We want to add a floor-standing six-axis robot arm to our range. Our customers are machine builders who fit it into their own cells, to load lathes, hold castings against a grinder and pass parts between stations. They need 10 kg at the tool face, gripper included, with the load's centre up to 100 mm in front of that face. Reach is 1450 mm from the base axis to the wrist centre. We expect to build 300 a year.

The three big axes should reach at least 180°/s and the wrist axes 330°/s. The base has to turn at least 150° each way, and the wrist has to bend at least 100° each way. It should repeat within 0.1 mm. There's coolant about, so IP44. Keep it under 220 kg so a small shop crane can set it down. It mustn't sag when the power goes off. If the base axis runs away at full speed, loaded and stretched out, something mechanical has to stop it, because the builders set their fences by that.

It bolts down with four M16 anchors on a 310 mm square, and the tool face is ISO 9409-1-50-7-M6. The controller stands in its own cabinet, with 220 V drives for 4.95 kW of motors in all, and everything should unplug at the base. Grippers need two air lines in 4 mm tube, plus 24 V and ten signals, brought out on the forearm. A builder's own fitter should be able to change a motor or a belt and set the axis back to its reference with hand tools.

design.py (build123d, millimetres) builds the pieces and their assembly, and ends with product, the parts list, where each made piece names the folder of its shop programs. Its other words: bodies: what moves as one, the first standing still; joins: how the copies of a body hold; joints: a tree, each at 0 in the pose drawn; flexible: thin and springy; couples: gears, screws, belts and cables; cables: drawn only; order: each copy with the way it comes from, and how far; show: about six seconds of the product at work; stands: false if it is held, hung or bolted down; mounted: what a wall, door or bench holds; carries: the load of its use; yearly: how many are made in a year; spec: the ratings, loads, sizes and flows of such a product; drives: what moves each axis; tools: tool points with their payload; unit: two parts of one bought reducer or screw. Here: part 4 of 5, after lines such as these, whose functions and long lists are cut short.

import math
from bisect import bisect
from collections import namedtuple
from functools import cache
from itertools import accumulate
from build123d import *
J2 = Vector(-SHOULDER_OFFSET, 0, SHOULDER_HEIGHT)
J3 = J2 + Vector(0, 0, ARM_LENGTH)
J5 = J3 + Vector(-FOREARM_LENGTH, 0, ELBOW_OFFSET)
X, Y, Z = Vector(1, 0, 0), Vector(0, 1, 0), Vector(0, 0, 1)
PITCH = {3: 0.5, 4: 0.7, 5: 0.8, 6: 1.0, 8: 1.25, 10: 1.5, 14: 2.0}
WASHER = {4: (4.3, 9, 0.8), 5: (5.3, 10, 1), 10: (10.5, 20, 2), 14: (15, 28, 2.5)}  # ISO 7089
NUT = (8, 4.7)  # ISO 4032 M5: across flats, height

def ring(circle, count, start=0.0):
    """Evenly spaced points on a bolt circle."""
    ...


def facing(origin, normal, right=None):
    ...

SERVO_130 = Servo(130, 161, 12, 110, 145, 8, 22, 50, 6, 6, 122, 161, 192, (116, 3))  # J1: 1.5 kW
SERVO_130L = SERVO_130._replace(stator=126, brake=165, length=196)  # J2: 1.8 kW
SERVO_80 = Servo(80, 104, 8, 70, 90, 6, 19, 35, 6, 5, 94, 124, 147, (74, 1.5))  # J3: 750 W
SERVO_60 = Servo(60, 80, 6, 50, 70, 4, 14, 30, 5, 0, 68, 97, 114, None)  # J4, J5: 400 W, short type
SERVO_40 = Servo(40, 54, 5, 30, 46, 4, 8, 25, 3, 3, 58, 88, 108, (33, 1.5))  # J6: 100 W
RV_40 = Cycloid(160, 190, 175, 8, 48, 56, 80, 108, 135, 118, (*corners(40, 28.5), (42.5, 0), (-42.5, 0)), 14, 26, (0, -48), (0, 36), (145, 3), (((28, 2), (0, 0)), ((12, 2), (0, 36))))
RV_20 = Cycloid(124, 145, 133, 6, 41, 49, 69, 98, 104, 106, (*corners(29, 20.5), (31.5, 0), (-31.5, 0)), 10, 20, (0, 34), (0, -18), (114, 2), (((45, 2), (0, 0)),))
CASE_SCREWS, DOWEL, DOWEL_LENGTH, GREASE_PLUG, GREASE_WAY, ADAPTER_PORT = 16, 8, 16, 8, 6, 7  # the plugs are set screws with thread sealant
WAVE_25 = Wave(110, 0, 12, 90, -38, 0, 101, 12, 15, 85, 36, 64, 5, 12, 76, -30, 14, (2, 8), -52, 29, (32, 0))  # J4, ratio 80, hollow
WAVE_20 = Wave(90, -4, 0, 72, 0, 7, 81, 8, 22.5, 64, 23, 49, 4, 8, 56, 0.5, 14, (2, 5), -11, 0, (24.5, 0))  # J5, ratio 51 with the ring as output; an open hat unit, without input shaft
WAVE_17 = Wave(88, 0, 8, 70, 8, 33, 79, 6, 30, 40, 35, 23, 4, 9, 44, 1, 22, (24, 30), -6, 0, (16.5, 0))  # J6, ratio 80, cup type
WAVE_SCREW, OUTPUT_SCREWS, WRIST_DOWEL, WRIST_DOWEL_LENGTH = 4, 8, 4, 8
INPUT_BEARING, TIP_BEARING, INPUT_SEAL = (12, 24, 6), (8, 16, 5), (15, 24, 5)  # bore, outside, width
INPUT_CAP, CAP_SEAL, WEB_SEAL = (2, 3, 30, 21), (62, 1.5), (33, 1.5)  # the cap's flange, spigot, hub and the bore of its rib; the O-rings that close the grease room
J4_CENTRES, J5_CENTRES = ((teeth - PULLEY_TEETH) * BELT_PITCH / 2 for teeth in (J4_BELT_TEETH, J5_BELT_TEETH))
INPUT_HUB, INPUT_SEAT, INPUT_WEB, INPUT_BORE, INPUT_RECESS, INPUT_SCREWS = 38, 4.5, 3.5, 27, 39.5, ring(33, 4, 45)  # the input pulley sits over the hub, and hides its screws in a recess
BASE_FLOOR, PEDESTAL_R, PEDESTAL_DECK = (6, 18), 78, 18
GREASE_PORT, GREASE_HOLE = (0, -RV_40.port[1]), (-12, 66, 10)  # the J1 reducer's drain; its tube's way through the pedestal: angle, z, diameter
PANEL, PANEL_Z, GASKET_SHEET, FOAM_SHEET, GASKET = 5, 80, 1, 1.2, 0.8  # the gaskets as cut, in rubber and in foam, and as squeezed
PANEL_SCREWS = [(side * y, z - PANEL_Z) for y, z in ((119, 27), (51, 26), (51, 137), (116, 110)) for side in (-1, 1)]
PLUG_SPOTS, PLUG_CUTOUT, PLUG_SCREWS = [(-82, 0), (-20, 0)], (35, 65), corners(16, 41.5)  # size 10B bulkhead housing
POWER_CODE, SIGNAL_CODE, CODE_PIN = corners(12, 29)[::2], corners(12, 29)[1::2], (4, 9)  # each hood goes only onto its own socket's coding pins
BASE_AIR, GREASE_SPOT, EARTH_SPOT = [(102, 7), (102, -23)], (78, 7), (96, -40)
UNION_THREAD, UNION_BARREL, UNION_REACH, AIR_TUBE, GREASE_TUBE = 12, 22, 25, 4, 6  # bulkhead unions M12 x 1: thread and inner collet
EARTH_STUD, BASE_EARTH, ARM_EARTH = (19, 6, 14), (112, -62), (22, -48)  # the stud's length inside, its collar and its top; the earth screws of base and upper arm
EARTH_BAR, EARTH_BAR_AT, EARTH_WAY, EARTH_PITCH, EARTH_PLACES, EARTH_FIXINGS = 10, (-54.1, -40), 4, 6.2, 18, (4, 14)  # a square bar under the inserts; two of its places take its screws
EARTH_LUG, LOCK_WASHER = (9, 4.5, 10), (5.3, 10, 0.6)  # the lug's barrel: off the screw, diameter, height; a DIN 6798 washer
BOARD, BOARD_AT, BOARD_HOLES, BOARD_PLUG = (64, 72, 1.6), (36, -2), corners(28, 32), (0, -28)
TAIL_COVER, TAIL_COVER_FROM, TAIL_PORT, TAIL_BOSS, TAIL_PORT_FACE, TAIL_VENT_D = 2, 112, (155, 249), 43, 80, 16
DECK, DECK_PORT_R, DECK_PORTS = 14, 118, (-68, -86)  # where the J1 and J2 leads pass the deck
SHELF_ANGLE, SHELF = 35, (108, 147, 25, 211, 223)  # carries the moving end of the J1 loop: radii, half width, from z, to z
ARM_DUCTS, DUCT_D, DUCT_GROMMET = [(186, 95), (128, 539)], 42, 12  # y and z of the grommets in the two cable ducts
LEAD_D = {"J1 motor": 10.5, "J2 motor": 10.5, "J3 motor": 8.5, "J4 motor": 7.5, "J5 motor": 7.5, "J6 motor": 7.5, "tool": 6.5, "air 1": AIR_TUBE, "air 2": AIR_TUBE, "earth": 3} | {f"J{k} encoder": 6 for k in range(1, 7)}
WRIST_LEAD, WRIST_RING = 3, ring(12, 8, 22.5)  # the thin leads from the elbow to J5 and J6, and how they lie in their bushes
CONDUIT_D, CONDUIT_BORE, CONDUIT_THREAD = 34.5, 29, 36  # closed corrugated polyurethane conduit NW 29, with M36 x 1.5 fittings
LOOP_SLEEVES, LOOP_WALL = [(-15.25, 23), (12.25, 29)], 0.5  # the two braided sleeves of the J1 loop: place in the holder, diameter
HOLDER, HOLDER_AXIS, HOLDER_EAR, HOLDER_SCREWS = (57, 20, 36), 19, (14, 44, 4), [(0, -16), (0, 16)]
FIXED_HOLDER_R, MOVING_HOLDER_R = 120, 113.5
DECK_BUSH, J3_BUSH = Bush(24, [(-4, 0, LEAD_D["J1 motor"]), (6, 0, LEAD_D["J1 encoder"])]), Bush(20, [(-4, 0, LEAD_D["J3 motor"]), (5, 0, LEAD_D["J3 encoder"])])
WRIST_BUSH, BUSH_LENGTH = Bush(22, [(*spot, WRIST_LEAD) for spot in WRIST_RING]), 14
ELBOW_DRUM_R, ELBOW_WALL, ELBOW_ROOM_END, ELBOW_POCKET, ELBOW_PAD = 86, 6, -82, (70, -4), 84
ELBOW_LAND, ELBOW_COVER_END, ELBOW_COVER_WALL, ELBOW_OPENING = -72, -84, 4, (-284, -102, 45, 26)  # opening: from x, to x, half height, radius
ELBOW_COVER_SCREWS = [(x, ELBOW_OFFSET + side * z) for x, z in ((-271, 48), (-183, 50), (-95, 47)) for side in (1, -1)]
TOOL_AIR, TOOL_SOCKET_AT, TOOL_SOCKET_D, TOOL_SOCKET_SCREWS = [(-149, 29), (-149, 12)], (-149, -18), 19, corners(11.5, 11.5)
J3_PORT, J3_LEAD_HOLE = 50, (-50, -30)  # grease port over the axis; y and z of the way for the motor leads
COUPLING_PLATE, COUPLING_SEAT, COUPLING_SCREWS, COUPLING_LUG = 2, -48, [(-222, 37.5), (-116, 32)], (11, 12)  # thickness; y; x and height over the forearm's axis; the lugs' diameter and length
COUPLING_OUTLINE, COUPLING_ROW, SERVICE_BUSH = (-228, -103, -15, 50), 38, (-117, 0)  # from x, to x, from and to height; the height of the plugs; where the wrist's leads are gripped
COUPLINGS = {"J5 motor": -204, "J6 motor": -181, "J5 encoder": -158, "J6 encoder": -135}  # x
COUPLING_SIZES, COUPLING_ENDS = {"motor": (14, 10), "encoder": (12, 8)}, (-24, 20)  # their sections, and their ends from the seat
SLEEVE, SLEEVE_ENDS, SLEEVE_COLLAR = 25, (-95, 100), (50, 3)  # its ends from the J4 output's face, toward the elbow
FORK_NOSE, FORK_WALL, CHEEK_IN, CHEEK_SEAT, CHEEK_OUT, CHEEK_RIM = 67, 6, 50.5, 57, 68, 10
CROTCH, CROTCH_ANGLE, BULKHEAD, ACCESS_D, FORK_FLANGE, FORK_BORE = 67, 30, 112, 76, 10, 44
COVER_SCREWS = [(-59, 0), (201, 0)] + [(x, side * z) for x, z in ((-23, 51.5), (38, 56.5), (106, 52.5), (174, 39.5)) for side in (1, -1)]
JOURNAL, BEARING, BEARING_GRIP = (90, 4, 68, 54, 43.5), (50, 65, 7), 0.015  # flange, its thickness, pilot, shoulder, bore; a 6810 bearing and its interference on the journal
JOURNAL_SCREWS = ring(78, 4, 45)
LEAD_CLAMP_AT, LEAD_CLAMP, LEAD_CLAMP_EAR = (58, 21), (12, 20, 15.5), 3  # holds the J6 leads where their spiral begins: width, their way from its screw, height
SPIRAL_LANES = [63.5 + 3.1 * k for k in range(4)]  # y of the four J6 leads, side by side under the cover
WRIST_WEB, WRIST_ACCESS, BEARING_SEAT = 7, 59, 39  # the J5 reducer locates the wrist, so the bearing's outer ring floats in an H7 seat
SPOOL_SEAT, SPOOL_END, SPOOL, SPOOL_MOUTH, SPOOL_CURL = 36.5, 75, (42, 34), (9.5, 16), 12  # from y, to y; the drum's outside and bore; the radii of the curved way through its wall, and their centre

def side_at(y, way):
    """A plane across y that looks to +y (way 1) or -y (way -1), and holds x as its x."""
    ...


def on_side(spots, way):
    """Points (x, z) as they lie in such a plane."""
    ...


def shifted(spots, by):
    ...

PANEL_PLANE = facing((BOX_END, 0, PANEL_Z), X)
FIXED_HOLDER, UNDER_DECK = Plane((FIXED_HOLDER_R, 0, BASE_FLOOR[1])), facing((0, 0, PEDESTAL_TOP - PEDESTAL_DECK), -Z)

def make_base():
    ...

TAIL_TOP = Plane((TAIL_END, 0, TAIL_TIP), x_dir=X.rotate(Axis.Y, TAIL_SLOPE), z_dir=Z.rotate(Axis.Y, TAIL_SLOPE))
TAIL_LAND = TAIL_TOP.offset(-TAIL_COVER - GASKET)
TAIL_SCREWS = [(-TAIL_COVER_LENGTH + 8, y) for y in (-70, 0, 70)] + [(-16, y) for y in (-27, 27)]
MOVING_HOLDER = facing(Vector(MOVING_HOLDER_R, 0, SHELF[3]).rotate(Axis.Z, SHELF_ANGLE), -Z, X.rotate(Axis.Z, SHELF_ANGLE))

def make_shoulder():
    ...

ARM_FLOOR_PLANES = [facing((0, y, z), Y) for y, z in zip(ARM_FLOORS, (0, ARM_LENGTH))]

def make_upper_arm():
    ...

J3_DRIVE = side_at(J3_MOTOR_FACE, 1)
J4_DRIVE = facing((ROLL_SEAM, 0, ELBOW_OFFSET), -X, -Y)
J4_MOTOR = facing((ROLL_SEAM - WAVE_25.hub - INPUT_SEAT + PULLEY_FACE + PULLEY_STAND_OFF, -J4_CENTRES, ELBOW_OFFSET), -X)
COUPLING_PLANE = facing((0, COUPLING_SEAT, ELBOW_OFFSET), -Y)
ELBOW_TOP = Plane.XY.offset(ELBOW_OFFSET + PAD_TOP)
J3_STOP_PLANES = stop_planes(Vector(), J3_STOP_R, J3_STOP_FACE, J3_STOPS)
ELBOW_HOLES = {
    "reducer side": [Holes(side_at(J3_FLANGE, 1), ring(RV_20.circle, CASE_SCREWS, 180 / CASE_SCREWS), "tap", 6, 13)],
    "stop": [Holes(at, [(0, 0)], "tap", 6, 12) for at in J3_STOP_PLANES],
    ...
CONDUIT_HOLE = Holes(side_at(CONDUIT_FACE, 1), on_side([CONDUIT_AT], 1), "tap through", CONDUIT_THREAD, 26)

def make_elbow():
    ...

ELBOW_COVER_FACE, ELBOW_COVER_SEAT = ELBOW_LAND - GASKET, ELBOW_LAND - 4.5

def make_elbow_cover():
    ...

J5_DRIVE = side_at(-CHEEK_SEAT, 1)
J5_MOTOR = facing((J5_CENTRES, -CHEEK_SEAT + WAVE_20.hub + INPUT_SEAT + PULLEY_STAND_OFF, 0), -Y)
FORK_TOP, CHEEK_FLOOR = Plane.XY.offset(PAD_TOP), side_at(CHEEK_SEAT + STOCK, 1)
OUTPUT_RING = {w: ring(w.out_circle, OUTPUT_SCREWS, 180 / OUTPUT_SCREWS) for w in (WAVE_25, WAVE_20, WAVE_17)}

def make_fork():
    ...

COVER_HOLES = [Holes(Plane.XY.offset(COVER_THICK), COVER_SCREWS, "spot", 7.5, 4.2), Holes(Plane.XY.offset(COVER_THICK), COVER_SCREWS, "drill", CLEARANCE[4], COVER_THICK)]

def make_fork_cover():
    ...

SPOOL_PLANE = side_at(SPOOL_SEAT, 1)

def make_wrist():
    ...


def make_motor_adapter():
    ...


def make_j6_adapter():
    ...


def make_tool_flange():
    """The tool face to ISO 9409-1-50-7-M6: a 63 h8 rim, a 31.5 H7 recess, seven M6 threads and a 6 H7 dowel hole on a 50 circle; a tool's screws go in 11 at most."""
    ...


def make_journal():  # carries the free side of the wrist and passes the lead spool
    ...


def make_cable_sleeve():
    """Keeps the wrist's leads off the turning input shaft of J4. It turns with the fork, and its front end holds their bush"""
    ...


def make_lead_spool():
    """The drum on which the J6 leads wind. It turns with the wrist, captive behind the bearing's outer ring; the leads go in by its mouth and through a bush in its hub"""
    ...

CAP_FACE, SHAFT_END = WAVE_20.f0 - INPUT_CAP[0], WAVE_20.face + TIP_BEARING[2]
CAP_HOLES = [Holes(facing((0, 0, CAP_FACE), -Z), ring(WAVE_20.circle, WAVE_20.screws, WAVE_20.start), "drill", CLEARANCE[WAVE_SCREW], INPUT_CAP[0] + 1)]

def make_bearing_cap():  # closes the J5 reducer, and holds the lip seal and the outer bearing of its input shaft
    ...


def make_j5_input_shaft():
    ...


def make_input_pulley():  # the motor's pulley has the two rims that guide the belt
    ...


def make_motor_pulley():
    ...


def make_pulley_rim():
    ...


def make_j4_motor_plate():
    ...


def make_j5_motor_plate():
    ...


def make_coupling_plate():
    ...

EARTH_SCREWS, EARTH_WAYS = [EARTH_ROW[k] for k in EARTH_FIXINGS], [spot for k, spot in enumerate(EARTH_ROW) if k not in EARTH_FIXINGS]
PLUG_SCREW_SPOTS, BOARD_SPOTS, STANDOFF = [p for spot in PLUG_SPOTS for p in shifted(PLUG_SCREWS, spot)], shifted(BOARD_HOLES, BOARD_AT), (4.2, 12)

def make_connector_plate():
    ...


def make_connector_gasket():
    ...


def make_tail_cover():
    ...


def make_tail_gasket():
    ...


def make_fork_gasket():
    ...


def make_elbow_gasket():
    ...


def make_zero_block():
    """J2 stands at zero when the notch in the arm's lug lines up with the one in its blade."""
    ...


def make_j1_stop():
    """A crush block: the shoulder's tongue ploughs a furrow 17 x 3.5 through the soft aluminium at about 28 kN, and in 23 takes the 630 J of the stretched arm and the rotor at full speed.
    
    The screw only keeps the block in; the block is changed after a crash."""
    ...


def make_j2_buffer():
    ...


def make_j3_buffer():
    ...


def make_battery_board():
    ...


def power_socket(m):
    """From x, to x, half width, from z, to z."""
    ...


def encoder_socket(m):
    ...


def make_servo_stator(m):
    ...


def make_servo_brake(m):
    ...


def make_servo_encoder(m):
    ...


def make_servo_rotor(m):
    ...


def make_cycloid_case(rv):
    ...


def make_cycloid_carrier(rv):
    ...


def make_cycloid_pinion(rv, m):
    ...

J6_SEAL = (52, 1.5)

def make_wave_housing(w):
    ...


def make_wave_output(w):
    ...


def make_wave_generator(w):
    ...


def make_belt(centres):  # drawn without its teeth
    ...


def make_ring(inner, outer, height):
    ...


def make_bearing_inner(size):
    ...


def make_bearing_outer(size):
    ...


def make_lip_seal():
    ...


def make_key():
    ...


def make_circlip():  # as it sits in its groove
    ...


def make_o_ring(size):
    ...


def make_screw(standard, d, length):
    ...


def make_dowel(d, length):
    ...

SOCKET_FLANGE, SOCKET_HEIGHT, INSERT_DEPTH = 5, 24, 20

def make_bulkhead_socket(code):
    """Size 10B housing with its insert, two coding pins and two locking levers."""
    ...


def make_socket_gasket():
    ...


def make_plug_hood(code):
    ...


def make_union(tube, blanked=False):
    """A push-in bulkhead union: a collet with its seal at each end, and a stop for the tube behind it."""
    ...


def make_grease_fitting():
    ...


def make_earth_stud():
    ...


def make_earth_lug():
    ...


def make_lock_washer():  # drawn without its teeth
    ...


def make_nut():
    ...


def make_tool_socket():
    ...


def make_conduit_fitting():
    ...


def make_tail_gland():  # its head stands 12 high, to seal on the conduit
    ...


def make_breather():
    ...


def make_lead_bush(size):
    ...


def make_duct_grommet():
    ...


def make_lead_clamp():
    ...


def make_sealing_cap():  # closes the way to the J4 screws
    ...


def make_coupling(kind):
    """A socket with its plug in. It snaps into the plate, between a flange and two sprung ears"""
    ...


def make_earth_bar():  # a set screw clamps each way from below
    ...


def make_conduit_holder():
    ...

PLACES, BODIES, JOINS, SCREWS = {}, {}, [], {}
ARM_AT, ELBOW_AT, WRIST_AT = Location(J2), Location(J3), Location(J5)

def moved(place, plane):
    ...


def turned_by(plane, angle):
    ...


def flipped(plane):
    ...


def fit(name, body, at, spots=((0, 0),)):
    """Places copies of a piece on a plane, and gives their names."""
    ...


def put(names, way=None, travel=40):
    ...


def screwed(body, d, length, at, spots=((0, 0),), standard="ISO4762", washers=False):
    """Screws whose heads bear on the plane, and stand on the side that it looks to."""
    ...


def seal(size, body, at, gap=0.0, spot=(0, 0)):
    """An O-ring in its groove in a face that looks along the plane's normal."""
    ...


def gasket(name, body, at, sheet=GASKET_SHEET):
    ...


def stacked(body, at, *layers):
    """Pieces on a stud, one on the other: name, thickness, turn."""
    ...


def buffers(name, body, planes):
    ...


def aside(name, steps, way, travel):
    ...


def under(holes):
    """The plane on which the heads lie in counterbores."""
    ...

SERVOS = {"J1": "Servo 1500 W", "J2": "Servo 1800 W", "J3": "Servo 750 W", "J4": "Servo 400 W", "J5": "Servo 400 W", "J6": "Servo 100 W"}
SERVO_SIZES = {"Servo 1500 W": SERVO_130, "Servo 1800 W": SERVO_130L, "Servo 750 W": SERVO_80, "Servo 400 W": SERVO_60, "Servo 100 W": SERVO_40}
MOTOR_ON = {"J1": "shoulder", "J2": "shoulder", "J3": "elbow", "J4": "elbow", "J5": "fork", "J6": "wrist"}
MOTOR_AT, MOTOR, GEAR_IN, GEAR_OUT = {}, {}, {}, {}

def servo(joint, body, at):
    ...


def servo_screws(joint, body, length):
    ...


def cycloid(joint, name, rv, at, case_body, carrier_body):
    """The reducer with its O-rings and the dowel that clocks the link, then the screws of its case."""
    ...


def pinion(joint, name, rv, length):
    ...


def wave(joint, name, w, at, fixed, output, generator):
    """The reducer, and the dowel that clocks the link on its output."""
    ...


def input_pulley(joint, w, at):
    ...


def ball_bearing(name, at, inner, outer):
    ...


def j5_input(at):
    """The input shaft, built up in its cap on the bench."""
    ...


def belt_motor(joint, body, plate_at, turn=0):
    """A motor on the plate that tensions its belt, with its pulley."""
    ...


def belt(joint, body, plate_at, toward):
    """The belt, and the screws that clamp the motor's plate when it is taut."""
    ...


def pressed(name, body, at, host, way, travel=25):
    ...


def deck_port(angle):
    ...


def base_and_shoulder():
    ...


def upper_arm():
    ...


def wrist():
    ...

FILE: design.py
def coupling_plate(at):
    """The plugs of the wrist's harness and the bush that grips it. The plate goes in low, and is lifted onto its lugs."""
    plate = fit("Coupling plate", "elbow", at)
    sockets = [fit({"motor": "Lead coupling", "encoder": "Encoder coupling"}[name.split()[1]], "elbow", at, [(x, COUPLING_ROW)])[0] for name, x in COUPLINGS.items()]
    JOINS.extend([socket, plate[0], "snap"] for socket in sockets)
    bush_at = at.shift_origin(at.from_local_coords((*SERVICE_BUSH, 0))).offset((COUPLING_PLATE - BUSH_LENGTH) / 2)
    steps = [put(plate), put(sockets, at.z_dir, 30), pressed("Wrist lead bush", "elbow", bush_at, plate[0], at.z_dir)]
    return [{"group": "couplings", "steps": steps}, {"put": ["@couplings"], "path": [[0, -2, 0], [0, 0, -6], [0, -60, 0]]}, *screwed("elbow", 4, 8, at.offset(COUPLING_PLATE), COUPLING_SCREWS, "ISO7380")]


def bushed(name, body, at, z):
    """A printed piece with the bush that grips the wrist's leads, from z on."""
    piece = fit(name, body, at)
    return [put(piece), pressed("Wrist lead bush", body, at.offset(z), piece[0], -at.z_dir)]


def forearm():
    elbow, fork = (lambda plane: moved(ELBOW_AT, plane)), (lambda plane: moved(WRIST_AT, plane))
    j3, j4, j5, top = elbow(J3_DRIVE), elbow(J4_DRIVE), fork(J5_DRIVE), elbow(ELBOW_TOP)
    # The elbow with the drives of J3 and J4
    order = [put(fit("Elbow housing", "elbow", Plane(ELBOW_AT))), *cycloid("J3", "Reducer 20E", RV_20, j3, "elbow", "arm")]
    order += [pressed("Small lead bush", "elbow", elbow(facing((ELBOW_ROOM_END, *J3_LEAD_HOLE), X)), "Elbow housing-1", X, 30)]
    order += aside("J3 motor", servo("J3", "elbow", turned_by(j3, 90)) + pinion("J3", "Reducer 20E", RV_20, 40), -Y, 130) + servo_screws("J3", "elbow", 20)
    order += screwed("elbow", 8, 8, elbow(ELBOW_HOLES["motor side"][3].at).offset(1), [(0, J3_PORT)], "ISO4026") + buffers("J3 buffer", "elbow", map(elbow, J3_STOP_PLANES))
    order += aside("J4 reducer", [*wave("J4", "Strain wave 25", WAVE_25, j4, "elbow", "fork", "J4 input"), *input_pulley("J4", WAVE_25, j4)], -X, 70)
    order += screwed("elbow", WAVE_SCREW, 20, j4.offset(WAVE_25.f1), ring(WAVE_25.circle, WAVE_25.screws, WAVE_25.start))
    order += coupling_plate(elbow(COUPLING_PLANE)) + aside("J4 motor", belt_motor("J4", "elbow", elbow(J4_MOTOR), 90), -Y, 120) + belt("J4", "elbow", elbow(J4_MOTOR), Y)
    order += aside("sleeve", bushed("Cable sleeve", "fork", flipped(j4.offset(WAVE_25.face)), SLEEVE_ENDS[0]), -X, 110)
    order += [put(fit("Air union", "elbow", top, TOOL_AIR), Z, 30), put(fit("Tool socket", "elbow", top, [TOOL_SOCKET_AT]), Z, 30), *screwed("elbow", 3, 6, top.offset(2), shifted(TOOL_SOCKET_SCREWS, TOOL_SOCKET_AT), "ISO7380")]
    order += [put(fit("Conduit fitting", "elbow", elbow(CONDUIT_HOLE.at), CONDUIT_HOLE.spots), Y, 30)]
    # The fork, the wrist between its cheeks, and the drive of J5
    order += [put(fit("Fork", "fork", Plane(WRIST_AT)), -X, 140), *screwed("fork", 5, 20, j4.offset(WAVE_25.face + FORK_FLANGE), OUTPUT_RING[WAVE_25])]
    order += [pressed("Sealing cap", "fork", fork(Plane.YZ.offset(BULKHEAD - 8)), "Fork-1", -X, 200), put(fit("Wrist housing", "wrist", Plane(WRIST_AT)), -X, 150)]
    shaft = j5_input(j5)
    seals = [seal(CAP_SEAL, "fork", flipped(j5.offset(WAVE_20.f0))), seal(WEB_SEAL, "wrist", j5.offset(WAVE_20.face))]
    order += aside("J5 reducer", wave("J5", "Strain wave 20", WAVE_20, j5, "fork", "wrist", None) + seals, -Y, 45) + aside("J5 input", shaft, -Y, 50)
    order += screwed("fork", WAVE_SCREW, 12, flipped(j5.offset(CAP_FACE)), CAP_HOLES[0].spots) + screwed("wrist", 4, 14, j5.offset(WAVE_20.face + WRIST_WEB), OUTPUT_RING[WAVE_20])
    order += aside("spool", bushed("Lead spool", "wrist", fork(SPOOL_PLANE), 0), Y, 45)
    journal_at = fork(side_at(CHEEK_SEAT, -1))
    journal, rings = fit("Journal", "fork", journal_at), ball_bearing("Bearing", fork(side_at(BEARING_SEAT, 1)), "fork", "wrist")
    JOINS.append([rings[0], journal[0], "press"])
    order += aside("journal", [put(journal), put(rings, -Y, 15)], Y, 45) + screwed("fork", 4, 10, flipped(journal_at.offset(-JOURNAL[1])), JOURNAL_SCREWS, "ISO10642")
    order += aside("J5 motor", belt_motor("J5", "fork", fork(J5_MOTOR)), -Y, 150) + belt("J5", "fork", fork(J5_MOTOR), -X)
    clamp_at = fork(CHEEK_FLOOR)
    order += [*wrist(), put(fit("Lead clamp", "fork", clamp_at, on_side([LEAD_CLAMP_AT], 1)), Y), *screwed("fork", 4, 10, clamp_at.offset(LEAD_CLAMP_EAR), on_side([LEAD_CLAMP_AT], 1))]
    for way in (-1, 1):
        land = fork(side_at(way * CHEEK_OUT, way))
        order += [gasket("Fork gasket", "fork", land), put(fit("Fork cover", "fork", land.offset(GASKET)), land.z_dir), *screwed("fork", 4, 12, moved(land.location, under(COVER_HOLES[0])).offset(GASKET), COVER_SCREWS)]
    order += [gasket("Elbow gasket", "elbow", elbow(side_at(ELBOW_LAND, -1))), put(fit("Elbow cover", "elbow", Plane(ELBOW_AT)), -Y), *screwed("elbow", 4, 12, elbow(side_at(ELBOW_COVER_SEAT, -1)), ELBOW_COVER_SCREWS, "ISO7380")]
    floor = moved(ARM_AT, ARM_FLOOR_PLANES[1])
    return aside("forearm", order, -Y, 60) + screwed("arm", 10, 30, floor, RV_20.bolts, washers=True) + screwed("arm", 8, 8, floor.offset(1), [RV_20.port], "ISO4026")


PANEL_AT = PANEL_PLANE.offset(GASKET)
BOARD_PLANE = flipped(PANEL_AT.offset(PANEL - STANDOFF[1]).shift_origin(PANEL_AT.from_local_coords((*BOARD_AT, PANEL - STANDOFF[1]))))
STUD_AT, EARTH_BAR_PLANE = Plane(PANEL_AT.from_local_coords((*EARTH_SPOT, PANEL)), x_dir=Y, z_dir=X), flipped(PANEL_AT.shift_origin(PANEL_AT.from_local_coords((*EARTH_BAR_AT, 0))))


def covers():
    outside = PANEL_AT.offset(PANEL)
    panel = [put(plate := fit("Connector plate", "base", PANEL_AT)), put(standoffs := fit("Standoff", "base", flipped(outside), [(x, -y) for x, y in BOARD_SPOTS]), X, 20)]
    JOINS.extend([standoff, plate[0], "press"] for standoff in standoffs)
    panel += [put(fit("Battery board", "base", BOARD_PLANE), -X), *screwed("base", 3, 6, BOARD_PLANE.offset(BOARD[2]), BOARD_HOLES, "ISO7380")]
    for name, spot in zip(("Power", "Signal"), PLUG_SPOTS):
        at = outside.shift_origin(outside.from_local_coords((*spot, 0)))
        panel += [gasket("Socket gasket", "base", at), put(fit(name + " socket", "base", at.offset(GASKET)) + fit(name + " hood", "base", at.offset(GASKET + SOCKET_HEIGHT)), X)]
    panel += [*screwed("base", 4, 10, outside.offset(GASKET + SOCKET_FLANGE), PLUG_SCREW_SPOTS), put(fit("Air union", "base", outside, BASE_AIR) + fit("Grease outlet", "base", outside, [GREASE_SPOT]), X, 30)]
    panel += [put(fit("Earth bar", "base", EARTH_BAR_PLANE), -X), *screwed("base", 4, 14, EARTH_BAR_PLANE.offset(EARTH_BAR), EARTH_SCREWS)]
    # The earth stud is locked in the plate by its first nut; the second clamps the link from the earth bar, and the one outside takes the works' earth
    locked = [("Lock washer", LOCK_WASHER[2], 0), ("Nut", NUT[1], 0)]
    panel += [put(fit("Earth stud", "base", STUD_AT), X, 25), *stacked("base", flipped(STUD_AT.offset(-PANEL)), *locked, ("Earth lug", WASHER[5][2], 90), *locked), *stacked("base", STUD_AT.offset(EARTH_STUD[1]), *locked)]
    order = [gasket("Connector gasket", "base", PANEL_PLANE), *aside("panel", panel, X, 50), *screwed("base", 5, 12, outside, PANEL_SCREWS, "ISO7380")]
    order += [gasket("Tail gasket", "shoulder", TAIL_LAND, FOAM_SHEET), put(fit("Tail cover", "shoulder", TAIL_LAND.offset(GASKET)), TAIL_LAND.z_dir)]
    return order + screwed("shoulder", 4, 8, TAIL_TOP, TAIL_SCREWS, "ISO7380")


ORDER = base_and_shoulder() + upper_arm() + forearm() + covers()


def copies(name, piece=None):
    piece = piece or make_screw(*SCREWS[name])
    return [place * piece for place in PLACES[name]]


# ================================================================ The harness


Stop = namedtuple("Stop", "body point way", defaults=(None,))


def on(body, *points):
    """Stops of a cable on a body; a fourth item is the way in which it runs there."""
    return [Stop(body, Vector(point[:3]), *point[3:]) for point in points]


def route(*parts):
    stops = sum(parts, [])
    legs = [b.point - a.point for a, b in zip(stops, stops[1:])]
    means = [legs[0], *(a / a.dot(a) + b / b.dot(b) for a, b in zip(legs, legs[1:])), legs[-1]]
    return [stop._replace(way=(mean if stop.way is None else stop.way).normalized()) for stop, mean in zip(stops, means)]


def cable(d, finish, *parts):
    return {"d": d, "finish": finish, "through": [[body, [round(v, 1) for v in point], [round(v, 3) for v in way]] for body, point, way in route(*parts)]}


def lane(stops, spot):
    """The stops of one lead of a bundle, which lies untwisted round the stops given."""
    out, across = [], X
    for body, point, way in stops:
        across = (across - way * across.dot(way)).normalized()
        out.append(Stop(body, point + across * spot[0] + way.cross(across) * spot[1], way))
    return out


def polar(radius, angle, z):
    return tuple(Vector(radius, 0, z).rotate(Axis.Z, angle))


def through(body, at, spot, z0, z1):
    """The two stops of a cable that runs along a plane's normal."""
    return [Stop(body, at.from_local_coords((*spot, z)), at.z_dir * (z1 - z0)) for z in (z0, z1)]


def plugged(name, way, aside=Vector()):
    """The end of a lead in the angled plug of its motor or encoder."""
    joint, kind = name.split()
    at, (_, top, half, z0, z1) = MOTOR_AT[joint], {"motor": power_socket, "encoder": encoder_socket}[kind](SERVO_SIZES[SERVOS[joint]])
    deep = half if abs(way.dot(at.y_dir)) > 0.5 else (z0 - z1) / 2
    return [Stop(MOTOR_ON[joint], at.from_local_coords((top - LEAD_D[name] / 2 - 0.5, 0, (z0 + z1) / 2)) - way * (deep - 1) + aside, way)]


LOOP_TURN = 135  # the angle at which the J1 loop turns over; it rolls half as far as J1 turns, and stays clear of both holders


def j1_loop(offset):
    """A sleeve from its holder on the base's floor round the pedestal, over a rolling bend and back to its holder under the shoulder."""
    low, high = BASE_FLOOR[1] + HOLDER_AXIS, SHELF[3] - HOLDER_AXIS
    r0, r1, bend = FIXED_HOLDER_R + offset + 2, MOVING_HOLDER_R + offset + 2, (high - low) / 2
    held = lambda body, at: [Stop(body, at.from_local_coords((offset, y * (HOLDER[1] / 2 + 2), HOLDER_AXIS)), at.y_dir) for y in (-1, 1)]
    run = lambda r, z, way, angles: [(*polar(r, angle, z), Y.rotate(Axis.Z, angle) * way) for angle in angles]
    over = [polar(r := r0 + (r1 - r0) * a / math.pi, LOOP_TURN + math.degrees(bend * math.sin(a) / r), low + bend * (1 - math.cos(a))) for a in map(math.radians, range(30, 151, 30))]
    return route(held("base", FIXED_HOLDER), on("base", *run(r0, low, 1, [LOOP_TURN * k / 4 for k in (1, 2, 3, 4)]), *over[:3]),
                 on("shoulder", *over[3:], *run(r1, high, -1, [LOOP_TURN + (SHELF_ANGLE - LOOP_TURN) * k / 3 for k in (0, 1, 2)])), held("shoulder", MOVING_HOLDER))


LOOPS = INNER_LOOP, OUTER_LOOP = [j1_loop(offset) for offset, _ in LOOP_SLEEVES]
# The outside conduit: out at the tail, into the hub on J2, up the hollow arm, out on J3, into the elbow. Its two loops have the slack to stay off the hubs' rims through the whole range of J2 and J3
GLAND, FITTING = (side_at(TAIL_PORT_FACE, 1), on_side([TAIL_PORT], 1)[0]), (moved(ELBOW_AT, CONDUIT_HOLE.at), CONDUIT_HOLE.spots[0])
DUCTS = [through("arm", Plane(J2 + (0, y, z)), (0, 0), -DUCT_GROMMET / 2, DUCT_GROMMET / 2) for y, z in ARM_DUCTS]
TO_HUB = through("shoulder", *GLAND, 2, 12) + on("shoulder", (134, 206, 229), (114, 255, 233), (-13, 328, 316), (-58, 306, 363), (-97, 266, 402)) + on("arm", (-138, 222, 449), (-166, 198, 499))
TO_ELBOW = DUCTS[0] + on("arm", (-179, 182, 709), (-180, 169, 824), (-180, 149, 921)) + DUCTS[1] + on("arm", (-172, 150, 1101), (-168, 180, 1132))
TO_ELBOW += on("elbow", (-174, 231, 1157), (-218, 302, 1163), (-305, 334, 1138), (-384, 294, 1105), (-414, 230, 1091), (-418, 181, 1089))
OUTSIDE = route(TO_HUB, TO_ELBOW, through("elbow", *FITTING, 34, 4))
TRUNK = route(OUTER_LOOP, on("shoulder", (124, 4, 177), (116, -24, 181), (107, -57, 217), (125, -43, 268), (137, -22, 277)), through("shoulder", *GLAND, -18, 2)[:1], OUTSIDE, through("elbow", *FITTING, 4, -18)[1:])
# Its leads lie round the bore in this order, with the J3 motor's in their middle; the earth lead leaves by a sealed heat-shrink branch in the hub on J2, close under the duct
RING_LEADS = ["J4 encoder", "tool", "air 2", "air 1", "J6 encoder", "J5 encoder", "J6 motor", "J5 motor", "earth", "J3 encoder", "J4 motor"]

RING_RUN, TRUNK_D = [*accumulate(LEAD_D[name] for name in RING_LEADS)], LOOP_SLEEVES[1][1] - 2 * LOOP_WALL
LANES = {name: lane(TRUNK, ring(TRUNK_D - LEAD_D[name], 1, 360 * (run - LEAD_D[name] / 2) / RING_RUN[-1])[0]) for name, run in zip(RING_LEADS, RING_RUN)}
LANES |= {"J3 motor": TRUNK, "earth": LANES["earth"][:-len(TO_ELBOW) - 3]}
LANES |= {name: lane(INNER_LOOP, spot) for name, spot in (("J1 motor", (-5.5, 0)), ("J2 motor", (5.5, 0)), ("J1 encoder", (0, 7.5)), ("J2 encoder", (0, -7.5)))}
BLACK_LEAD, EARTH_LEAD, TUBE, CONDUIT = "black rubber", "green plastic", "blue plastic", "black plastic"
INSERTS = PANEL_AT.origin.X + PANEL + GASKET - INSERT_DEPTH + 1  # x of the plugs' terminals
PINS = {"J1 motor": (-89, 103), "J2 motor": (-75, 103), "J3 motor": (-89, 87), "J4 motor": (-75, 87), "J5 motor": (-89, 72), "J6 motor": (-75, 72), "plug earth": (-82, 54),
        "J1 encoder": (-28, 104), "J2 encoder": (-14, 104), "J3 encoder": (-28, 88), "J4 encoder": (-14, 88), "J5 encoder": (-28, 72), "J6 encoder": (-14, 72), "tool": (-21, 58), "battery": (-8, 96)}
COUPLINGS_AT = moved(ELBOW_AT, COUPLING_PLANE)


def pin(name):
    return through("base", Plane.YZ, PINS[name], INSERTS, INSERTS - 18)


def earth_way(k):
    return through("base", EARTH_BAR_PLANE, EARTH_WAYS[k], EARTH_BAR - 1, EARTH_BAR + 2)


def backward(stops):
    return [stop._replace(way=-stop.way) for stop in reversed(stops)]


def lead(name, points, *rest, start=None, finish=BLACK_LEAD):
    """From the connector plate through its sleeve and conduit to its load."""
    return cable(LEAD_D[name], finish, start or pin(name), on("base", *points), LANES[name], *rest)


def deck(port, hole):
    return through("shoulder", deck_port(DECK_PORTS[port]), DECK_BUSH.holes[hole][:2], -2, BUSH_LENGTH + 2)


def j3_bush(hole):
    return through("elbow", moved(ELBOW_AT, facing((ELBOW_ROOM_END, *J3_LEAD_HOLE), X)), J3_BUSH.holes[hole][:2], -2, BUSH_LENGTH + 2)


def coupled(name, points, more):
    return lead(name, points, on("elbow", *more), through("elbow", COUPLINGS_AT, (COUPLINGS[name], COUPLING_ROW), COUPLING_ENDS[0] + 1, 0)[:1])


def air_line(k, points, more):
    start = through("base", PANEL_AT.offset(PANEL), BASE_AIR[k], 13 - UNION_REACH, -UNION_REACH - 4)
    return lead(f"air {k + 1}", points, on("elbow", *more), through("elbow", moved(ELBOW_AT, ELBOW_TOP), TOOL_AIR[k], -UNION_REACH - 1, 13 - UNION_REACH), start=start, finish=TUBE)


# The wrist's harness twists between two bushes: one in the coupling plate, behind a service bend, and one at the front of the sleeve
SERVICE_BEND, BUSH_MIDDLE = 25, COUPLING_PLATE / 2
BEND_X = J3.X + SERVICE_BUSH[0]
TWIST = route(through("elbow", COUPLINGS_AT, SERVICE_BUSH, BUSH_MIDDLE + BUSH_LENGTH / 2, BUSH_MIDDLE - BUSH_LENGTH / 2),
              on("elbow", *((*(Vector(BEND_X - SERVICE_BEND, -SERVICE_BEND, J5.Z) + X.rotate(Axis.Z, a) * SERVICE_BEND), Y.rotate(Axis.Z, a)) for a in (0, 45, 90))),
              through("fork", moved(ELBOW_AT, J4_DRIVE).offset(WAVE_25.face), (0, 0), -SLEEVE_ENDS[0] - BUSH_LENGTH, -SLEEVE_ENDS[0]))
SPIRAL_STOPS = 18  # at every 45 degrees


def wrist_lead(name, side, hole, points, *rest):
    """One of the two thin leads of a plug."""
    start = through("elbow", COUPLINGS_AT, (COUPLINGS[name] + 2 * side, COUPLING_ROW), 0, COUPLING_ENDS[1] - 1)[1:]
    return cable(WRIST_LEAD, BLACK_LEAD, start, on("elbow", *points), lane(TWIST, WRIST_RING[hole]), *rest)


def spiral(k, hole, points):
    """A J6 lead from its clamp round the spool like a clock spring, and in by the spool's mouth and bush. J5's range unwinds it from 2.3 turns to 1.7."""
    (x, z), (width, offset, _), y, tight = LEAD_CLAMP_AT, LEAD_CLAMP, SPIRAL_LANES[k], SPOOL_CURL + SPOOL_MOUTH[0] + WRIST_LEAD / 2
    turns = [tuple(J5 + Vector(0, y, tight + (z + offset - tight) * (1 - n / SPIRAL_STOPS) ** 2).rotate(Axis.Y, -45 * n)) for n in range(SPIRAL_STOPS + 1)]
    clamp = through("fork", Plane.YZ.offset(J5.X + x), (y, J5.Z + z + offset), width / 2, -width / 2)
    return clamp + on("fork", *turns[:9]) + on("wrist", *turns[9:-1], (*turns[-1], -Z), *points) + through("wrist", moved(WRIST_AT, SPOOL_PLANE), WRIST_RING[hole], BUSH_LENGTH, 0)


# The earth core and the screen of each motor lead leave it before the insert, each for a way of its own in the earth bar
EARTH_TAILS = {"J1 motor": [(195, -103, 72), (195, -96, 70)], "J3 motor": [(195, -94, 64), (190, -94, 67)], "J5 motor": [(197, -84, 53), (196, -78, 51)],
               "J6 motor": [(197, -70, 54), (197, -65, 54)], "J4 motor": [(195, -65, 62), (195, -58, 63)], "J2 motor": [(195, -59, 71), (195, -50, 73)]}
TAILS = [(name, point, finish) for name, points in EARTH_TAILS.items() for point, finish in zip(points, (EARTH_LEAD, "zinc steel"))]

CABLES = [
    *(cable(d, CONDUIT, stops) for (_, d), stops in zip(LOOP_SLEEVES, LOOPS)), cable(CONDUIT_D, CONDUIT, OUTSIDE),
    lead("J1 motor", [(164, -83, 98), (140, -71, 85), (117, -62, 67), (102, -44, 48)], on("shoulder", (92, 10, 194), (78, -43, 202), (54, -94, 225)), deck(0, 0),
         on("shoulder", (15, -92, 339), (-23, -77, 368), (-51, -67, 399), (-65, -45, 425)), plugged("J1 motor", Y)),
    lead("J1 encoder", [(167, -32, 97), (144, -39, 84), (128, -48, 64), (120, -42, 40)], on("shoulder", (91, 2, 204), (86, -43, 213), (70, -83, 232)), deck(0, 1),
         on("shoulder", (16, -101, 339), (-13, -84, 383), (-39, -68, 423), (-55, -46, 458)), plugged("J1 encoder", Y)),
    lead("J2 motor", [(169, -72, 96), (152, -68, 83), (137, -65, 69), (116, -50, 51)], on("shoulder", (101, 2, 189), (78, -44, 188), (49, -85, 202), (17, -109, 229)), deck(1, 0),
         on("shoulder", (-12, -106, 333), (-46, -103, 363), (-80, -102, 391), (-112, -116, 417), (-126, -153, 429, -Y))),
    lead("J2 encoder", [(169, -19, 94), (150, -29, 81), (133, -38, 70), (113, -34, 53)], on("shoulder", (89, 3, 186), (74, -39, 194), (53, -81, 209), (30, -108, 234)), deck(1, 1),
         on("shoulder", (-20, -111, 325), (-53, -109, 349), (-75, -132, 372), (-94, -157, 393), (-113, -183, 415), (-137, -204, 440, Z - X))),
    lead("J3 motor", [(161, -82, 74), (142, -69, 56), (135, -47, 44), (132, -36, 42)],
         on("elbow", (-387, 10, 1095), (-356, -8, 1095), (-326, -25, 1090), (-298, -41, 1072)), j3_bush(0), on("elbow", (-216, -63, 1059), (-199, -81, 1049), (-186, -103, 1050)), plugged("J3 motor", -Y)),
    lead("J3 encoder", [(176, -32, 84), (160, -39, 76), (147, -39, 64), (139, -27, 50)],
         on("elbow", (-396, 6, 1084), (-353, -10, 1076), (-309, -27, 1072)), j3_bush(1), on("elbow", (-217, -60, 1068), (-214, -95, 1062), (-220, -127, 1057), (-213, -155, 1055)), plugged("J3 encoder", X)),
    lead("J4 motor", [(174, -69, 82), (164, -61, 71), (159, -52, 58), (156, -46, 51)],
         on("elbow", (-397, 17, 1087), (-380, 2, 1087), (-365, -10, 1086), (-352, -24, 1084)), plugged("J4 motor", -Y)),
    lead("J4 encoder", [(168, -27, 90), (158, -42, 82), (152, -51, 61), (147, -39, 39)],
         on("elbow", (-384, 17, 1083), (-357, 0, 1082), (-334, -18, 1081)), plugged("J4 encoder", -Y)),
    coupled("J5 motor", [(168, -83, 62), (155, -70, 51), (147, -57, 48), (140, -43, 49)], [(-416, 24, 1106), (-409, 14, 1120), (-399, 8, 1135), (-390, -2, 1148)]),
    coupled("J6 motor", [(184, -75, 72), (172, -73, 72), (160, -68, 71), (143, -57, 67)], [(-407, 25, 1109), (-394, 14, 1122), (-381, 9, 1136), (-368, -2, 1149)]),
    coupled("J5 encoder", [(173, -35, 70), (159, -43, 66), (126, -40, 45), (121, -23, 36)], [(-392, 20, 1114), (-369, 10, 1131), (-349, 0, 1147)]),
    coupled("J6 encoder", [(166, -27, 71), (155, -36, 62), (140, -37, 40), (127, -23, 30)], [(-381, 17, 1114), (-353, 9, 1131), (-328, 1, 1147)]),
    lead("tool", [(161, -18, 74), (136, -32, 95), (123, -64, 92), (126, -77, 55)], on("elbow", (-380, 13, 1099), (-357, -10, 1114), (-339, -16, 1140)), through("elbow", moved(ELBOW_AT, ELBOW_TOP), TOOL_SOCKET_AT, -17, 0)[:1]),
    air_line(0, [(176, 57, 80), (171, 13, 92), (161, -26, 96), (154, -33, 70)], [(-384, 27, 1109), (-364, 27, 1125), (-343, 28, 1139)]),
    air_line(1, [(176, 62, 59), (170, 18, 61), (168, -27, 57), (140, -30, 24)], [(-380, 25, 1107), (-360, 19, 1124), (-342, 15, 1139)]),
    wrist_lead("J5 motor", -1, 0, [(-364, -84, 1150), (-339, -80, 1146), (-312, -74, 1141), (-301, -72, 1126)], on("fork", (-649, 14, 1118)), plugged("J5 motor", Y, 2 * Z)),
    wrist_lead("J5 motor", 1, 1, [(-357, -85, 1152), (-332, -83, 1142), (-310, -79, 1138), (-298, -72, 1120)], on("fork", (-649, 11, 1113)), plugged("J5 motor", Y, -4 * Z)),
    wrist_lead("J5 encoder", -1, 2, [(-324, -85, 1153), (-309, -84, 1138), (-303, -74, 1122)], on("fork", (-652, 12, 1104), (-651, 31, 1095), (-651, 51, 1093)), plugged("J5 encoder", Z, 2 * Y)),
    wrist_lead("J5 encoder", 1, 3, [(-325, -83, 1147), (-311, -82, 1137), (-307, -72, 1124)], on("fork", (-652, 10, 1109), (-654, 29, 1099), (-654, 49, 1094)), plugged("J5 encoder", Z, -2 * Y)),
    wrist_lead("J6 motor", -1, 4, [(-350, -83, 1152), (-332, -82, 1146), (-315, -78, 1142), (-307, -70, 1127)], on("fork", (-657, 5, 1139), (-675, 25, 1157), (-696, 52, 1159), (-732, 63, 1163)),
               spiral(0, 1, [(-854.5, 64.5, 1108.5), (-846, 65, 1105), (-839.5, 63.5, 1106.5), (-835, 60, 1109.5)]), on("wrist", (-830, 24, 1061), (-809, 31, 1062)), plugged("J6 motor", -Y, -2 * Z)),
    wrist_lead("J6 motor", 1, 5, [(-348, -82, 1155), (-329, -85, 1151), (-312, -77, 1146), (-302, -71, 1133)], on("fork", (-655, 7, 1137), (-673, 24, 1153), (-701, 46, 1155), (-736, 66, 1160)),
               spiral(1, 0, [(-849, 68, 1105), (-838, 67, 1105.5), (-832, 63, 1110)]), on("wrist", (-810, 12, 1109)), plugged("J6 motor", -Y, 2 * Z)),
    wrist_lead("J6 encoder", -1, 6, [(-313, -79, 1150), (-304, -79, 1138), (-298, -70, 1129)], on("fork", (-654, 11, 1137), (-672, 28, 1152), (-701, 48, 1152), (-734, 66, 1152)),
               spiral(2, 7, [(-849, 71, 1105), (-837, 70, 1106), (-830.5, 65.5, 1112)]), on("wrist", (-797, 13, 1095), (-785, 31, 1124)), plugged("J6 encoder", -Y, -2 * Z)),
    wrist_lead("J6 encoder", 1, 7, [(-309, -79, 1150), (-300, -80, 1138), (-294, -70, 1127)], on("fork", (-654, 15, 1135), (-670, 32, 1152), (-700, 51, 1155), (-734, 68, 1158)),
               spiral(3, 6, [(-848.5, 74, 1104.5), (-834.5, 72.5, 1107.5), (-830.5, 69, 1113)]), on("wrist", (-854, 15, 1148), (-823, 30, 1169)), plugged("J6 encoder", -Y, 2 * Z)),
    *(cable(3, finish, [pin(name)[1]._replace(way=None)], on("base", point), backward(earth_way(k))) for k, (name, point, finish) in enumerate(TAILS)),
    cable(4, EARTH_LEAD, pin("plug earth")[:1], on("base", (196, -73, 52), (192, -54, 46), (197, -36, 42)), backward(earth_way(12))),  # from the power plug
    cable(3, EARTH_LEAD, earth_way(13), on("base", (190, -24, 38), (168, -37, 35), (146, -48, 36), (122, -52, 39), (BASE_EARTH[0], BASE_EARTH[1] + EARTH_LUG[0], 25, -Z))),  # of the base
    lead("earth", [(189, -17, 50), (163, -29, 62)], on("arm", (-156, 181, 532), (-157, 158, 541), (-158, 123, 522, -Y)), start=earth_way(14), finish=EARTH_LEAD),  # of the upper arm
    cable(4, EARTH_LEAD, earth_way(15), on("base", (192, 19, 40), (190, 45, 40), (191, 70, 40), (211.5, 87, 40, X))),  # to the stud
    cable(3, BLACK_LEAD, on("base", (218, 36, 106, -X), (204, 27, 104), (199, 13, 101), (200, 0, 98)), backward(pin("battery")[:1])),  # from the encoder battery to the signal plug
    cable(GREASE_TUBE, "white plastic", on("base", (*GREASE_PORT, UNDER_DECK.origin.Z - 2, -Z), (*GREASE_PORT, UNDER_DECK.origin.Z - 18, -Z), (18, -22, 90), *((*polar(r, *GREASE_HOLE[:2]), X.rotate(Axis.Z, GREASE_HOLE[0])) for r in (66, 88)),
                                           (124, -7, 70), (158, 41, 81), (185, 72, 86), (203, 78, 87, X), (218.8, 78, 87, X))),  # drains the J1 reducer
]


if __name__ == "__main__":
    assembly = Compound(children=[
        *copies("Base", make_base()),  # Base
        *copies("Conduit holder", make_conduit_holder()),  # Conduit holder
        *copies("Earth lug", make_earth_lug()),  # Earth lug
        *copies("Lock washer", make_lock_washer()),  # Lock washer
        *copies("J1 stop", make_j1_stop()),  # J1 stop
        *copies("Shoulder", make_shoulder()),  # Shoulder
        *copies("Lead bush", make_lead_bush(DECK_BUSH)),  # Lead bush
        *copies("Motor adapter", make_motor_adapter()),  # Motor adapter
        *copies("Dowel", make_dowel(DOWEL, DOWEL_LENGTH)),  # Dowel
        *copies("Small dowel", make_dowel(WRIST_DOWEL, WRIST_DOWEL_LENGTH)),  # Small dowel
        *copies("Grease fitting", make_grease_fitting()),  # Grease fitting
        *copies("J2 buffer", make_j2_buffer()),  # J2 buffer
        *copies("J3 buffer", make_j3_buffer()),  # J3 buffer
        *copies("Zero block", make_zero_block()),  # Zero block
        *copies("Tail gland", make_tail_gland()),  # Tail gland
        *copies("Breather", make_breather()),  # Breather
        *copies("Upper arm", make_upper_arm()),  # Upper arm
        *copies("Duct grommet", make_duct_grommet()),  # Duct grommet
        *copies("Elbow housing", make_elbow()),  # Elbow housing
        *copies("Small lead bush", make_lead_bush(J3_BUSH)),  # Small lead bush
        *copies("Wrist lead bush", make_lead_bush(WRIST_BUSH)),  # Wrist lead bush
        *copies("J4 motor plate", make_j4_motor_plate()),  # J4 motor plate
        *copies("Motor pulley", make_motor_pulley()),  # Motor pulley
        *copies("Pulley rim", make_pulley_rim()),  # Pulley rim
        *copies("Input pulley", make_input_pulley()),  # Input pulley
        *copies("J4 belt", make_belt(J4_CENTRES)),  # J4 belt
        *copies("Cable sleeve", make_cable_sleeve()),  # Cable sleeve
        *copies("Air union", make_union(AIR_TUBE)),  # Air union
        *copies("Grease outlet", make_union(GREASE_TUBE, blanked=True)),  # Grease outlet
        *copies("Tool socket", make_tool_socket()),  # Tool socket
        *copies("Conduit fitting", make_conduit_fitting()),  # Conduit fitting
        *copies("Fork", make_fork()),  # Fork
        *copies("Sealing cap", make_sealing_cap()),  # Sealing cap
        *copies("Wrist housing", make_wrist()),  # Wrist housing
        *copies("Journal", make_journal()),  # Journal
        *copies("Bearing inner ring", make_bearing_inner(BEARING)),  # Bearing inner ring
        *copies("Bearing outer ring", make_bearing_outer(BEARING)),  # Bearing outer ring
        *copies("Lead spool", make_lead_spool()),  # Lead spool
        *copies("Bearing cap", make_bearing_cap()),  # Bearing cap
        *copies("J5 input shaft", make_j5_input_shaft()),  # J5 input shaft
        *copies("Input bearing inner ring", make_bearing_inner(INPUT_BEARING)),  # Input bearing inner ring
        *copies("Input bearing outer ring", make_bearing_outer(INPUT_BEARING)),  # Input bearing outer ring
        *copies("Tip bearing inner ring", make_bearing_inner(TIP_BEARING)),  # Tip bearing inner ring
        *copies("Tip bearing outer ring", make_bearing_outer(TIP_BEARING)),  # Tip bearing outer ring
        *copies("Lip seal", make_lip_seal()),  # Lip seal
        *copies("Key", make_key()),  # Key
        *copies("Circlip", make_circlip()),  # Circlip
        *copies("J5 motor plate", make_j5_motor_plate()),  # J5 motor plate
        *copies("J5 belt", make_belt(J5_CENTRES)),  # J5 belt
        *copies("J6 adapter", make_j6_adapter()),  # J6 adapter
        *copies("Tool flange", make_tool_flange()),  # Tool flange
        *copies("Lead clamp", make_lead_clamp()),  # Lead clamp
        *copies("Coupling plate", make_coupling_plate()),  # Coupling plate
        *copies("Lead coupling", make_coupling("motor")),  # Lead coupling
        *copies("Encoder coupling", make_coupling("encoder")),  # Encoder coupling
        *copies("Fork gasket", make_fork_gasket()),  # Fork gasket
        *copies("Fork cover", make_fork_cover()),  # Fork cover
        *copies("Elbow gasket", make_elbow_gasket()),  # Elbow gasket
        *copies("Elbow cover", make_elbow_cover()),  # Elbow cover
        *copies("Connector plate", make_connector_plate()),  # Connector plate
        *copies("Standoff", make_ring(3, *STANDOFF)),  # Standoff
        *copies("Battery board", make_battery_board()),  # Battery board
        *copies("Socket gasket", make_socket_gasket()),  # Socket gasket
        *copies("Power socket", make_bulkhead_socket(POWER_CODE)),  # Power socket
        *copies("Signal socket", make_bulkhead_socket(SIGNAL_CODE)),  # Signal socket
        *copies("Power hood", make_plug_hood(POWER_CODE)),  # Power hood
        *copies("Signal hood", make_plug_hood(SIGNAL_CODE)),  # Signal hood
        *copies("Earth bar", make_earth_bar()),  # Earth bar
        *copies("Earth stud", make_earth_stud()),  # Earth stud
        *copies("Nut", make_nut()),  # Nut
        *copies("Connector gasket", make_connector_gasket()),  # Connector gasket
        *copies("Tail gasket", make_tail_gasket()),  # Tail gasket
        *copies("Tail cover", make_tail_cover()),  # Tail cover
        *copies("Servo 1500 W stator", make_servo_stator(SERVO_130)),  # Servo 1500 W stator
        *copies("Servo 1500 W rotor", make_servo_rotor(SERVO_130)),  # Servo 1500 W rotor
        *copies("Servo 1500 W brake", make_servo_brake(SERVO_130)),  # Servo 1500 W brake
        *copies("Servo 1500 W encoder", make_servo_encoder(SERVO_130)),  # Servo 1500 W encoder
        *copies("Servo 1800 W stator", make_servo_stator(SERVO_130L)),  # Servo 1800 W stator
        *copies("Servo 1800 W rotor", make_servo_rotor(SERVO_130L)),  # Servo 1800 W rotor
        *copies("Servo 1800 W brake", make_servo_brake(SERVO_130L)),  # Servo 1800 W brake
        *copies("Servo 1800 W encoder", make_servo_encoder(SERVO_130L)),  # Servo 1800 W encoder
        *copies("Servo 750 W stator", make_servo_stator(SERVO_80)),  # Servo 750 W stator
        *copies("Servo 750 W rotor", make_servo_rotor(SERVO_80)),  # Servo 750 W rotor
        *copies("Servo 750 W brake", make_servo_brake(SERVO_80)),  # Servo 750 W brake
        *copies("Servo 750 W encoder", make_servo_encoder(SERVO_80)),  # Servo 750 W encoder
        *copies("Servo 400 W stator", make_servo_stator(SERVO_60)),  # Servo 400 W stator
        *copies("Servo 400 W rotor", make_servo_rotor(SERVO_60)),  # Servo 400 W rotor
        *copies("Servo 400 W brake", make_servo_brake(SERVO_60)),  # Servo 400 W brake
        *copies("Servo 400 W encoder", make_servo_encoder(SERVO_60)),  # Servo 400 W encoder
        *copies("Servo 100 W stator", make_servo_stator(SERVO_40)),  # Servo 100 W stator
        *copies("Servo 100 W rotor", make_servo_rotor(SERVO_40)),  # Servo 100 W rotor
        *copies("Servo 100 W brake", make_servo_brake(SERVO_40)),  # Servo 100 W brake
        *copies("Servo 100 W encoder", make_servo_encoder(SERVO_40)),  # Servo 100 W encoder
        *copies("Reducer 40E case", make_cycloid_case(RV_40)),  # Reducer 40E case
        *copies("Reducer 40E carrier", make_cycloid_carrier(RV_40)),  # Reducer 40E carrier
        *copies("Reducer 40E pinion", make_cycloid_pinion(RV_40, SERVO_130)),  # Reducer 40E pinion
        *copies("Reducer 20E case", make_cycloid_case(RV_20)),  # Reducer 20E case
        *copies("Reducer 20E carrier", make_cycloid_carrier(RV_20)),  # Reducer 20E carrier
        *copies("Reducer 20E pinion", make_cycloid_pinion(RV_20, SERVO_80)),  # Reducer 20E pinion
        *copies("Strain wave 25 housing", make_wave_housing(WAVE_25)),  # Strain wave 25 housing
        *copies("Strain wave 25 output", make_wave_output(WAVE_25)),  # Strain wave 25 output
        *copies("Strain wave 25 generator", make_wave_generator(WAVE_25)),  # Strain wave 25 generator
        *copies("Strain wave 20 housing", make_wave_housing(WAVE_20)),  # Strain wave 20 housing
        *copies("Strain wave 20 output", make_wave_output(WAVE_20)),  # Strain wave 20 output
        *copies("Strain wave 20 generator", make_wave_generator(WAVE_20)),  # Strain wave 20 generator
        *copies("Strain wave 17 generator", make_wave_generator(WAVE_17)),  # Strain wave 17 generator
        *copies("Strain wave 17 housing", make_wave_housing(WAVE_17)),  # Strain wave 17 housing
        *copies("Strain wave 17 output", make_wave_output(WAVE_17)),  # Strain wave 17 output
        *copies("O-ring 145x3", make_o_ring(RV_40.back_seal)),  # O-ring 145x3
        *copies("O-ring 28x2", make_o_ring(RV_40.face_seals[0][0])),  # O-ring 28x2
        *copies("O-ring 12x2", make_o_ring(RV_40.face_seals[1][0])),  # O-ring 12x2
        *copies("O-ring 116x3", make_o_ring(SERVO_130.seal)),  # O-ring 116x3
        *copies("O-ring 114x2", make_o_ring(RV_20.back_seal)),  # O-ring 114x2
        *copies("O-ring 45x2", make_o_ring(RV_20.face_seals[0][0])),  # O-ring 45x2
        *copies("O-ring 74x1.5", make_o_ring(SERVO_80.seal)),  # O-ring 74x1.5
        *copies("O-ring 33x1.5", make_o_ring(SERVO_40.seal)),  # O-ring 33x1.5
        *copies("O-ring 52x1.5", make_o_ring(J6_SEAL)),  # O-ring 52x1.5
        *copies("O-ring 62x1.5", make_o_ring(CAP_SEAL)),  # O-ring 62x1.5
        *copies("Washer M14", make_ring(*WASHER[14])),  # Washer M14
        *copies("Washer M4", make_ring(*WASHER[4])),  # Washer M4
        *copies("Washer M10", make_ring(*WASHER[10])),  # Washer M10
        *copies("Button screw M3x6"),  # Button screw M3x6
        *copies("Button screw M3x8"),  # Button screw M3x8
        *copies("Button screw M4x8"),  # Button screw M4x8
        *copies("Button screw M4x12"),  # Button screw M4x12
        *copies("Button screw M5x12"),  # Button screw M5x12
        *copies("Countersunk screw M4x10"),  # Countersunk screw M4x10
        *copies("Screw M3x8"),  # Screw M3x8
        *copies("Screw M4x10"),  # Screw M4x10
        *copies("Screw M4x12"),  # Screw M4x12
        *copies("Screw M4x14"),  # Screw M4x14
        *copies("Screw M4x20"),  # Screw M4x20
        *copies("Screw M4x25"),  # Screw M4x25
        *copies("Screw M5x8"),  # Screw M5x8
        *copies("Screw M5x10"),  # Screw M5x10
        *copies("Screw M5x20"),  # Screw M5x20
        *copies("Screw M5x30"),  # Screw M5x30
        *copies("Screw M5x40"),  # Screw M5x40
        *copies("Screw M6x8"),  # Screw M6x8
        *copies("Screw M6x12"),  # Screw M6x12
        *copies("Screw M6x16"),  # Screw M6x16
        *copies("Screw M6x20"),  # Screw M6x20
        *copies("Screw M6x30"),  # Screw M6x30
        *copies("Screw M6x35"),  # Screw M6x35
        *copies("Screw M8x25"),  # Screw M8x25
        *copies("Screw M8x55"),  # Screw M8x55
        *copies("Screw M10x30"),  # Screw M10x30
        *copies("Screw M14x40"),  # Screw M14x40
        *copies("Set screw M4x5"),  # Set screw M4x5
        *copies("Set screw M8x8"),  # Set screw M8x8
    ])


def made(name, material, finish):
    return {name: {"folder": name.lower().replace(" ", "_"), "material": material, "finish": finish}}


def tapped(d, spots, z0, z1):
    return [{"male": False, "d": d, "pitch": PITCH[d], "from": [*spot, z0], "to": [*spot, z1]} for spot in spots]


def unit(name, bought, finish, **parts):
    """The parts of one bought unit: for each its grams, then its threads."""
    return {f"{name} {part}": {"bought": bought, "material": "steel", "finish": "steel" if part == "rotor" else finish, "grams": grams, **({"threads": threads[0]} if threads else {})} for part, (grams, *threads) in parts.items()}


def servo_unit(name, rating, brake, *grams):
    m = SERVO_SIZES[name]
    tip = [tapped(m.tip_screw, [(0, 0)], m.reach, m.reach - 3 * m.tip_screw)] if m.tip_screw else []
    what = f"AC servo motor {m.frame} mm frame, 220 V {rating} at 3000 rpm, {5000 if m.frame >= 80 else 6000} rpm at most, with a thermal protector that its encoder reports, 24 V spring brake of {brake} N m and 17-bit absolute encoder"
    return unit(name, what + ", shaft seal and O-ring groove" * bool(m.seal), "#18181a paint", stator=[grams[0]], rotor=[grams[1], *tip], brake=[grams[2]], encoder=[grams[3]])


def cycloid_unit(name, rv, rating, *grams):
    return unit(name, f"cycloidal reducer RV-{name[-3:]}-121, {rating}, with main bearings, lip seal and input pinion", "blackened steel", case=[grams[0]], carrier=[grams[1], tapped(rv.bolt, rv.bolts, rv.face, rv.face - rv.deep)], pinion=[grams[2]])


def wave_unit(name, w, rating, *grams):
    hub = [tapped(3, INPUT_SCREWS, w.hub, w.hub + 8)] * bool(w.bore)
    return unit(name, f"strain wave reducer size {name[-2:]}, {rating}, with sealed crossed-roller bearing", "steel", housing=[grams[0]], output=[grams[1], tapped(w.out_screw, OUTPUT_RING[w], w.face, w.face - w.out_deep)], generator=[grams[2], *hub])


def bought(name, what, material, finish, grams, *threads):
    """A thread is its diameter and pitch, from z, to z."""
    male = [{"male": True, "d": d, "pitch": pitch, "from": [0, 0, z0], "to": [0, 0, z1]} for d, pitch, z0, z1 in threads]
    return {name: {"bought": what, "material": material, "finish": finish, "grams": grams, **({"threads": male} if male else {})}}


def rings(name, kind, size, inner, outer):
    what = "ball bearing {}, {} x {} x {}".format(kind, *size)
    return bought(name + " inner ring", what, "steel", "steel", inner) | bought(name + " outer ring", what, "steel", "steel", outer)


def plug(name, insert):
    what = f"heavy-duty connector size 10B, {insert}, with coding pins, bulkhead housing, hood and gland"
    return bought(name + " socket", what, "aluminium", "#b4b6ba paint", 210) | bought(name + " hood", what, "aluminium", "#b4b6ba paint", 240)


def hinge(name, on, moves, at, axis, limits=None):
    return {"name": name, "type": "hinge", "on": on, "moves": moves, "at": list(at), "axis": list(axis), **({"range": limits} if limits else {})}


WHITE, BLACK = "#f0f0f4 paint", "#1e1f22 paint"
LINKS = ["base", "shoulder", "arm", "elbow", "fork", "wrist", "flange"]
RATIOS = {"J1": 121, "J2": 121, "J3": 121, "J4": -80, "J5": 51, "J6": -80}
# Rated and peak N m at the joint (the lesser of the reducer's rating and the motor's torque through it, at 80% in a cycloidal and 70% in a strain-wave unit), and degrees a second.
# Stretched level with 10 kg, J2 holds 409 N m: within its reducer's life rating, and 71% of the 580 that its motor gives continuously. J5 holds 10 kg as far as 170 off the flange
RATINGS = {"J1": (412, 1029, 220), "J2": (412, 1029, 220), "J3": (167, 412, 220), "J4": (63, 137, 375), "J5": (33, 73, 375), "J6": (17, 43, 450)}

product = {
    "name": "Six-axis industrial robot arm, 10 kg, 1450 mm",
    "yearly": 300,
    "pieces": {
        **made("Base", "ductile iron", BLACK), **made("Shoulder", "ductile iron", WHITE), **made("Upper arm", "aluminium A356", WHITE),
        **made("Elbow housing", "aluminium A356", WHITE), **made("Fork", "aluminium A356", WHITE), **made("Wrist housing", "aluminium A356", WHITE),
        **made("Elbow cover", "aluminium A356", WHITE), **made("Fork cover", "aluminium 6061-T6", WHITE), **made("Tail cover", "aluminium 5052-H32", WHITE),
        **made("Connector plate", "mild steel S235", BLACK), **made("Connector gasket", "rubber NBR", "black rubber"), **made("Tail gasket", "foam", "black rubber"),

        **made("Fork gasket", "rubber NBR", "white rubber"), **made("Elbow gasket", "rubber NBR", "white rubber"),
        **made("Motor adapter", "steel C45", "blackened steel"), **made("J6 adapter", "aluminium 6061-T6", "aluminium"),
        **made("J4 motor plate", "aluminium 6061-T6", "aluminium"), **made("J5 motor plate", "aluminium 6061-T6", "aluminium"),
        **made("Input pulley", "aluminium 6061-T6", "aluminium"), **made("Motor pulley", "aluminium 6061-T6", "aluminium"), **made("Pulley rim", "aluminium 6061-T6", "aluminium"),
        **made("Journal", "aluminium 6061-T6", "aluminium"), **made("Tool flange", "steel C45", "blackened steel"), **made("Zero block", "steel C45", "blackened steel"),
        **made("J1 stop", "aluminium 6061-T4", "aluminium"), **made("J2 buffer", "TPU", "#f0f0f4 plastic"), **made("J3 buffer", "TPU", "#f0f0f4 plastic"),
        **made("Cable sleeve", "PA12", "white plastic"), **made("Lead spool", "PA12", "white plastic"), **made("Coupling plate", "aluminium 5052-H32", "aluminium"),
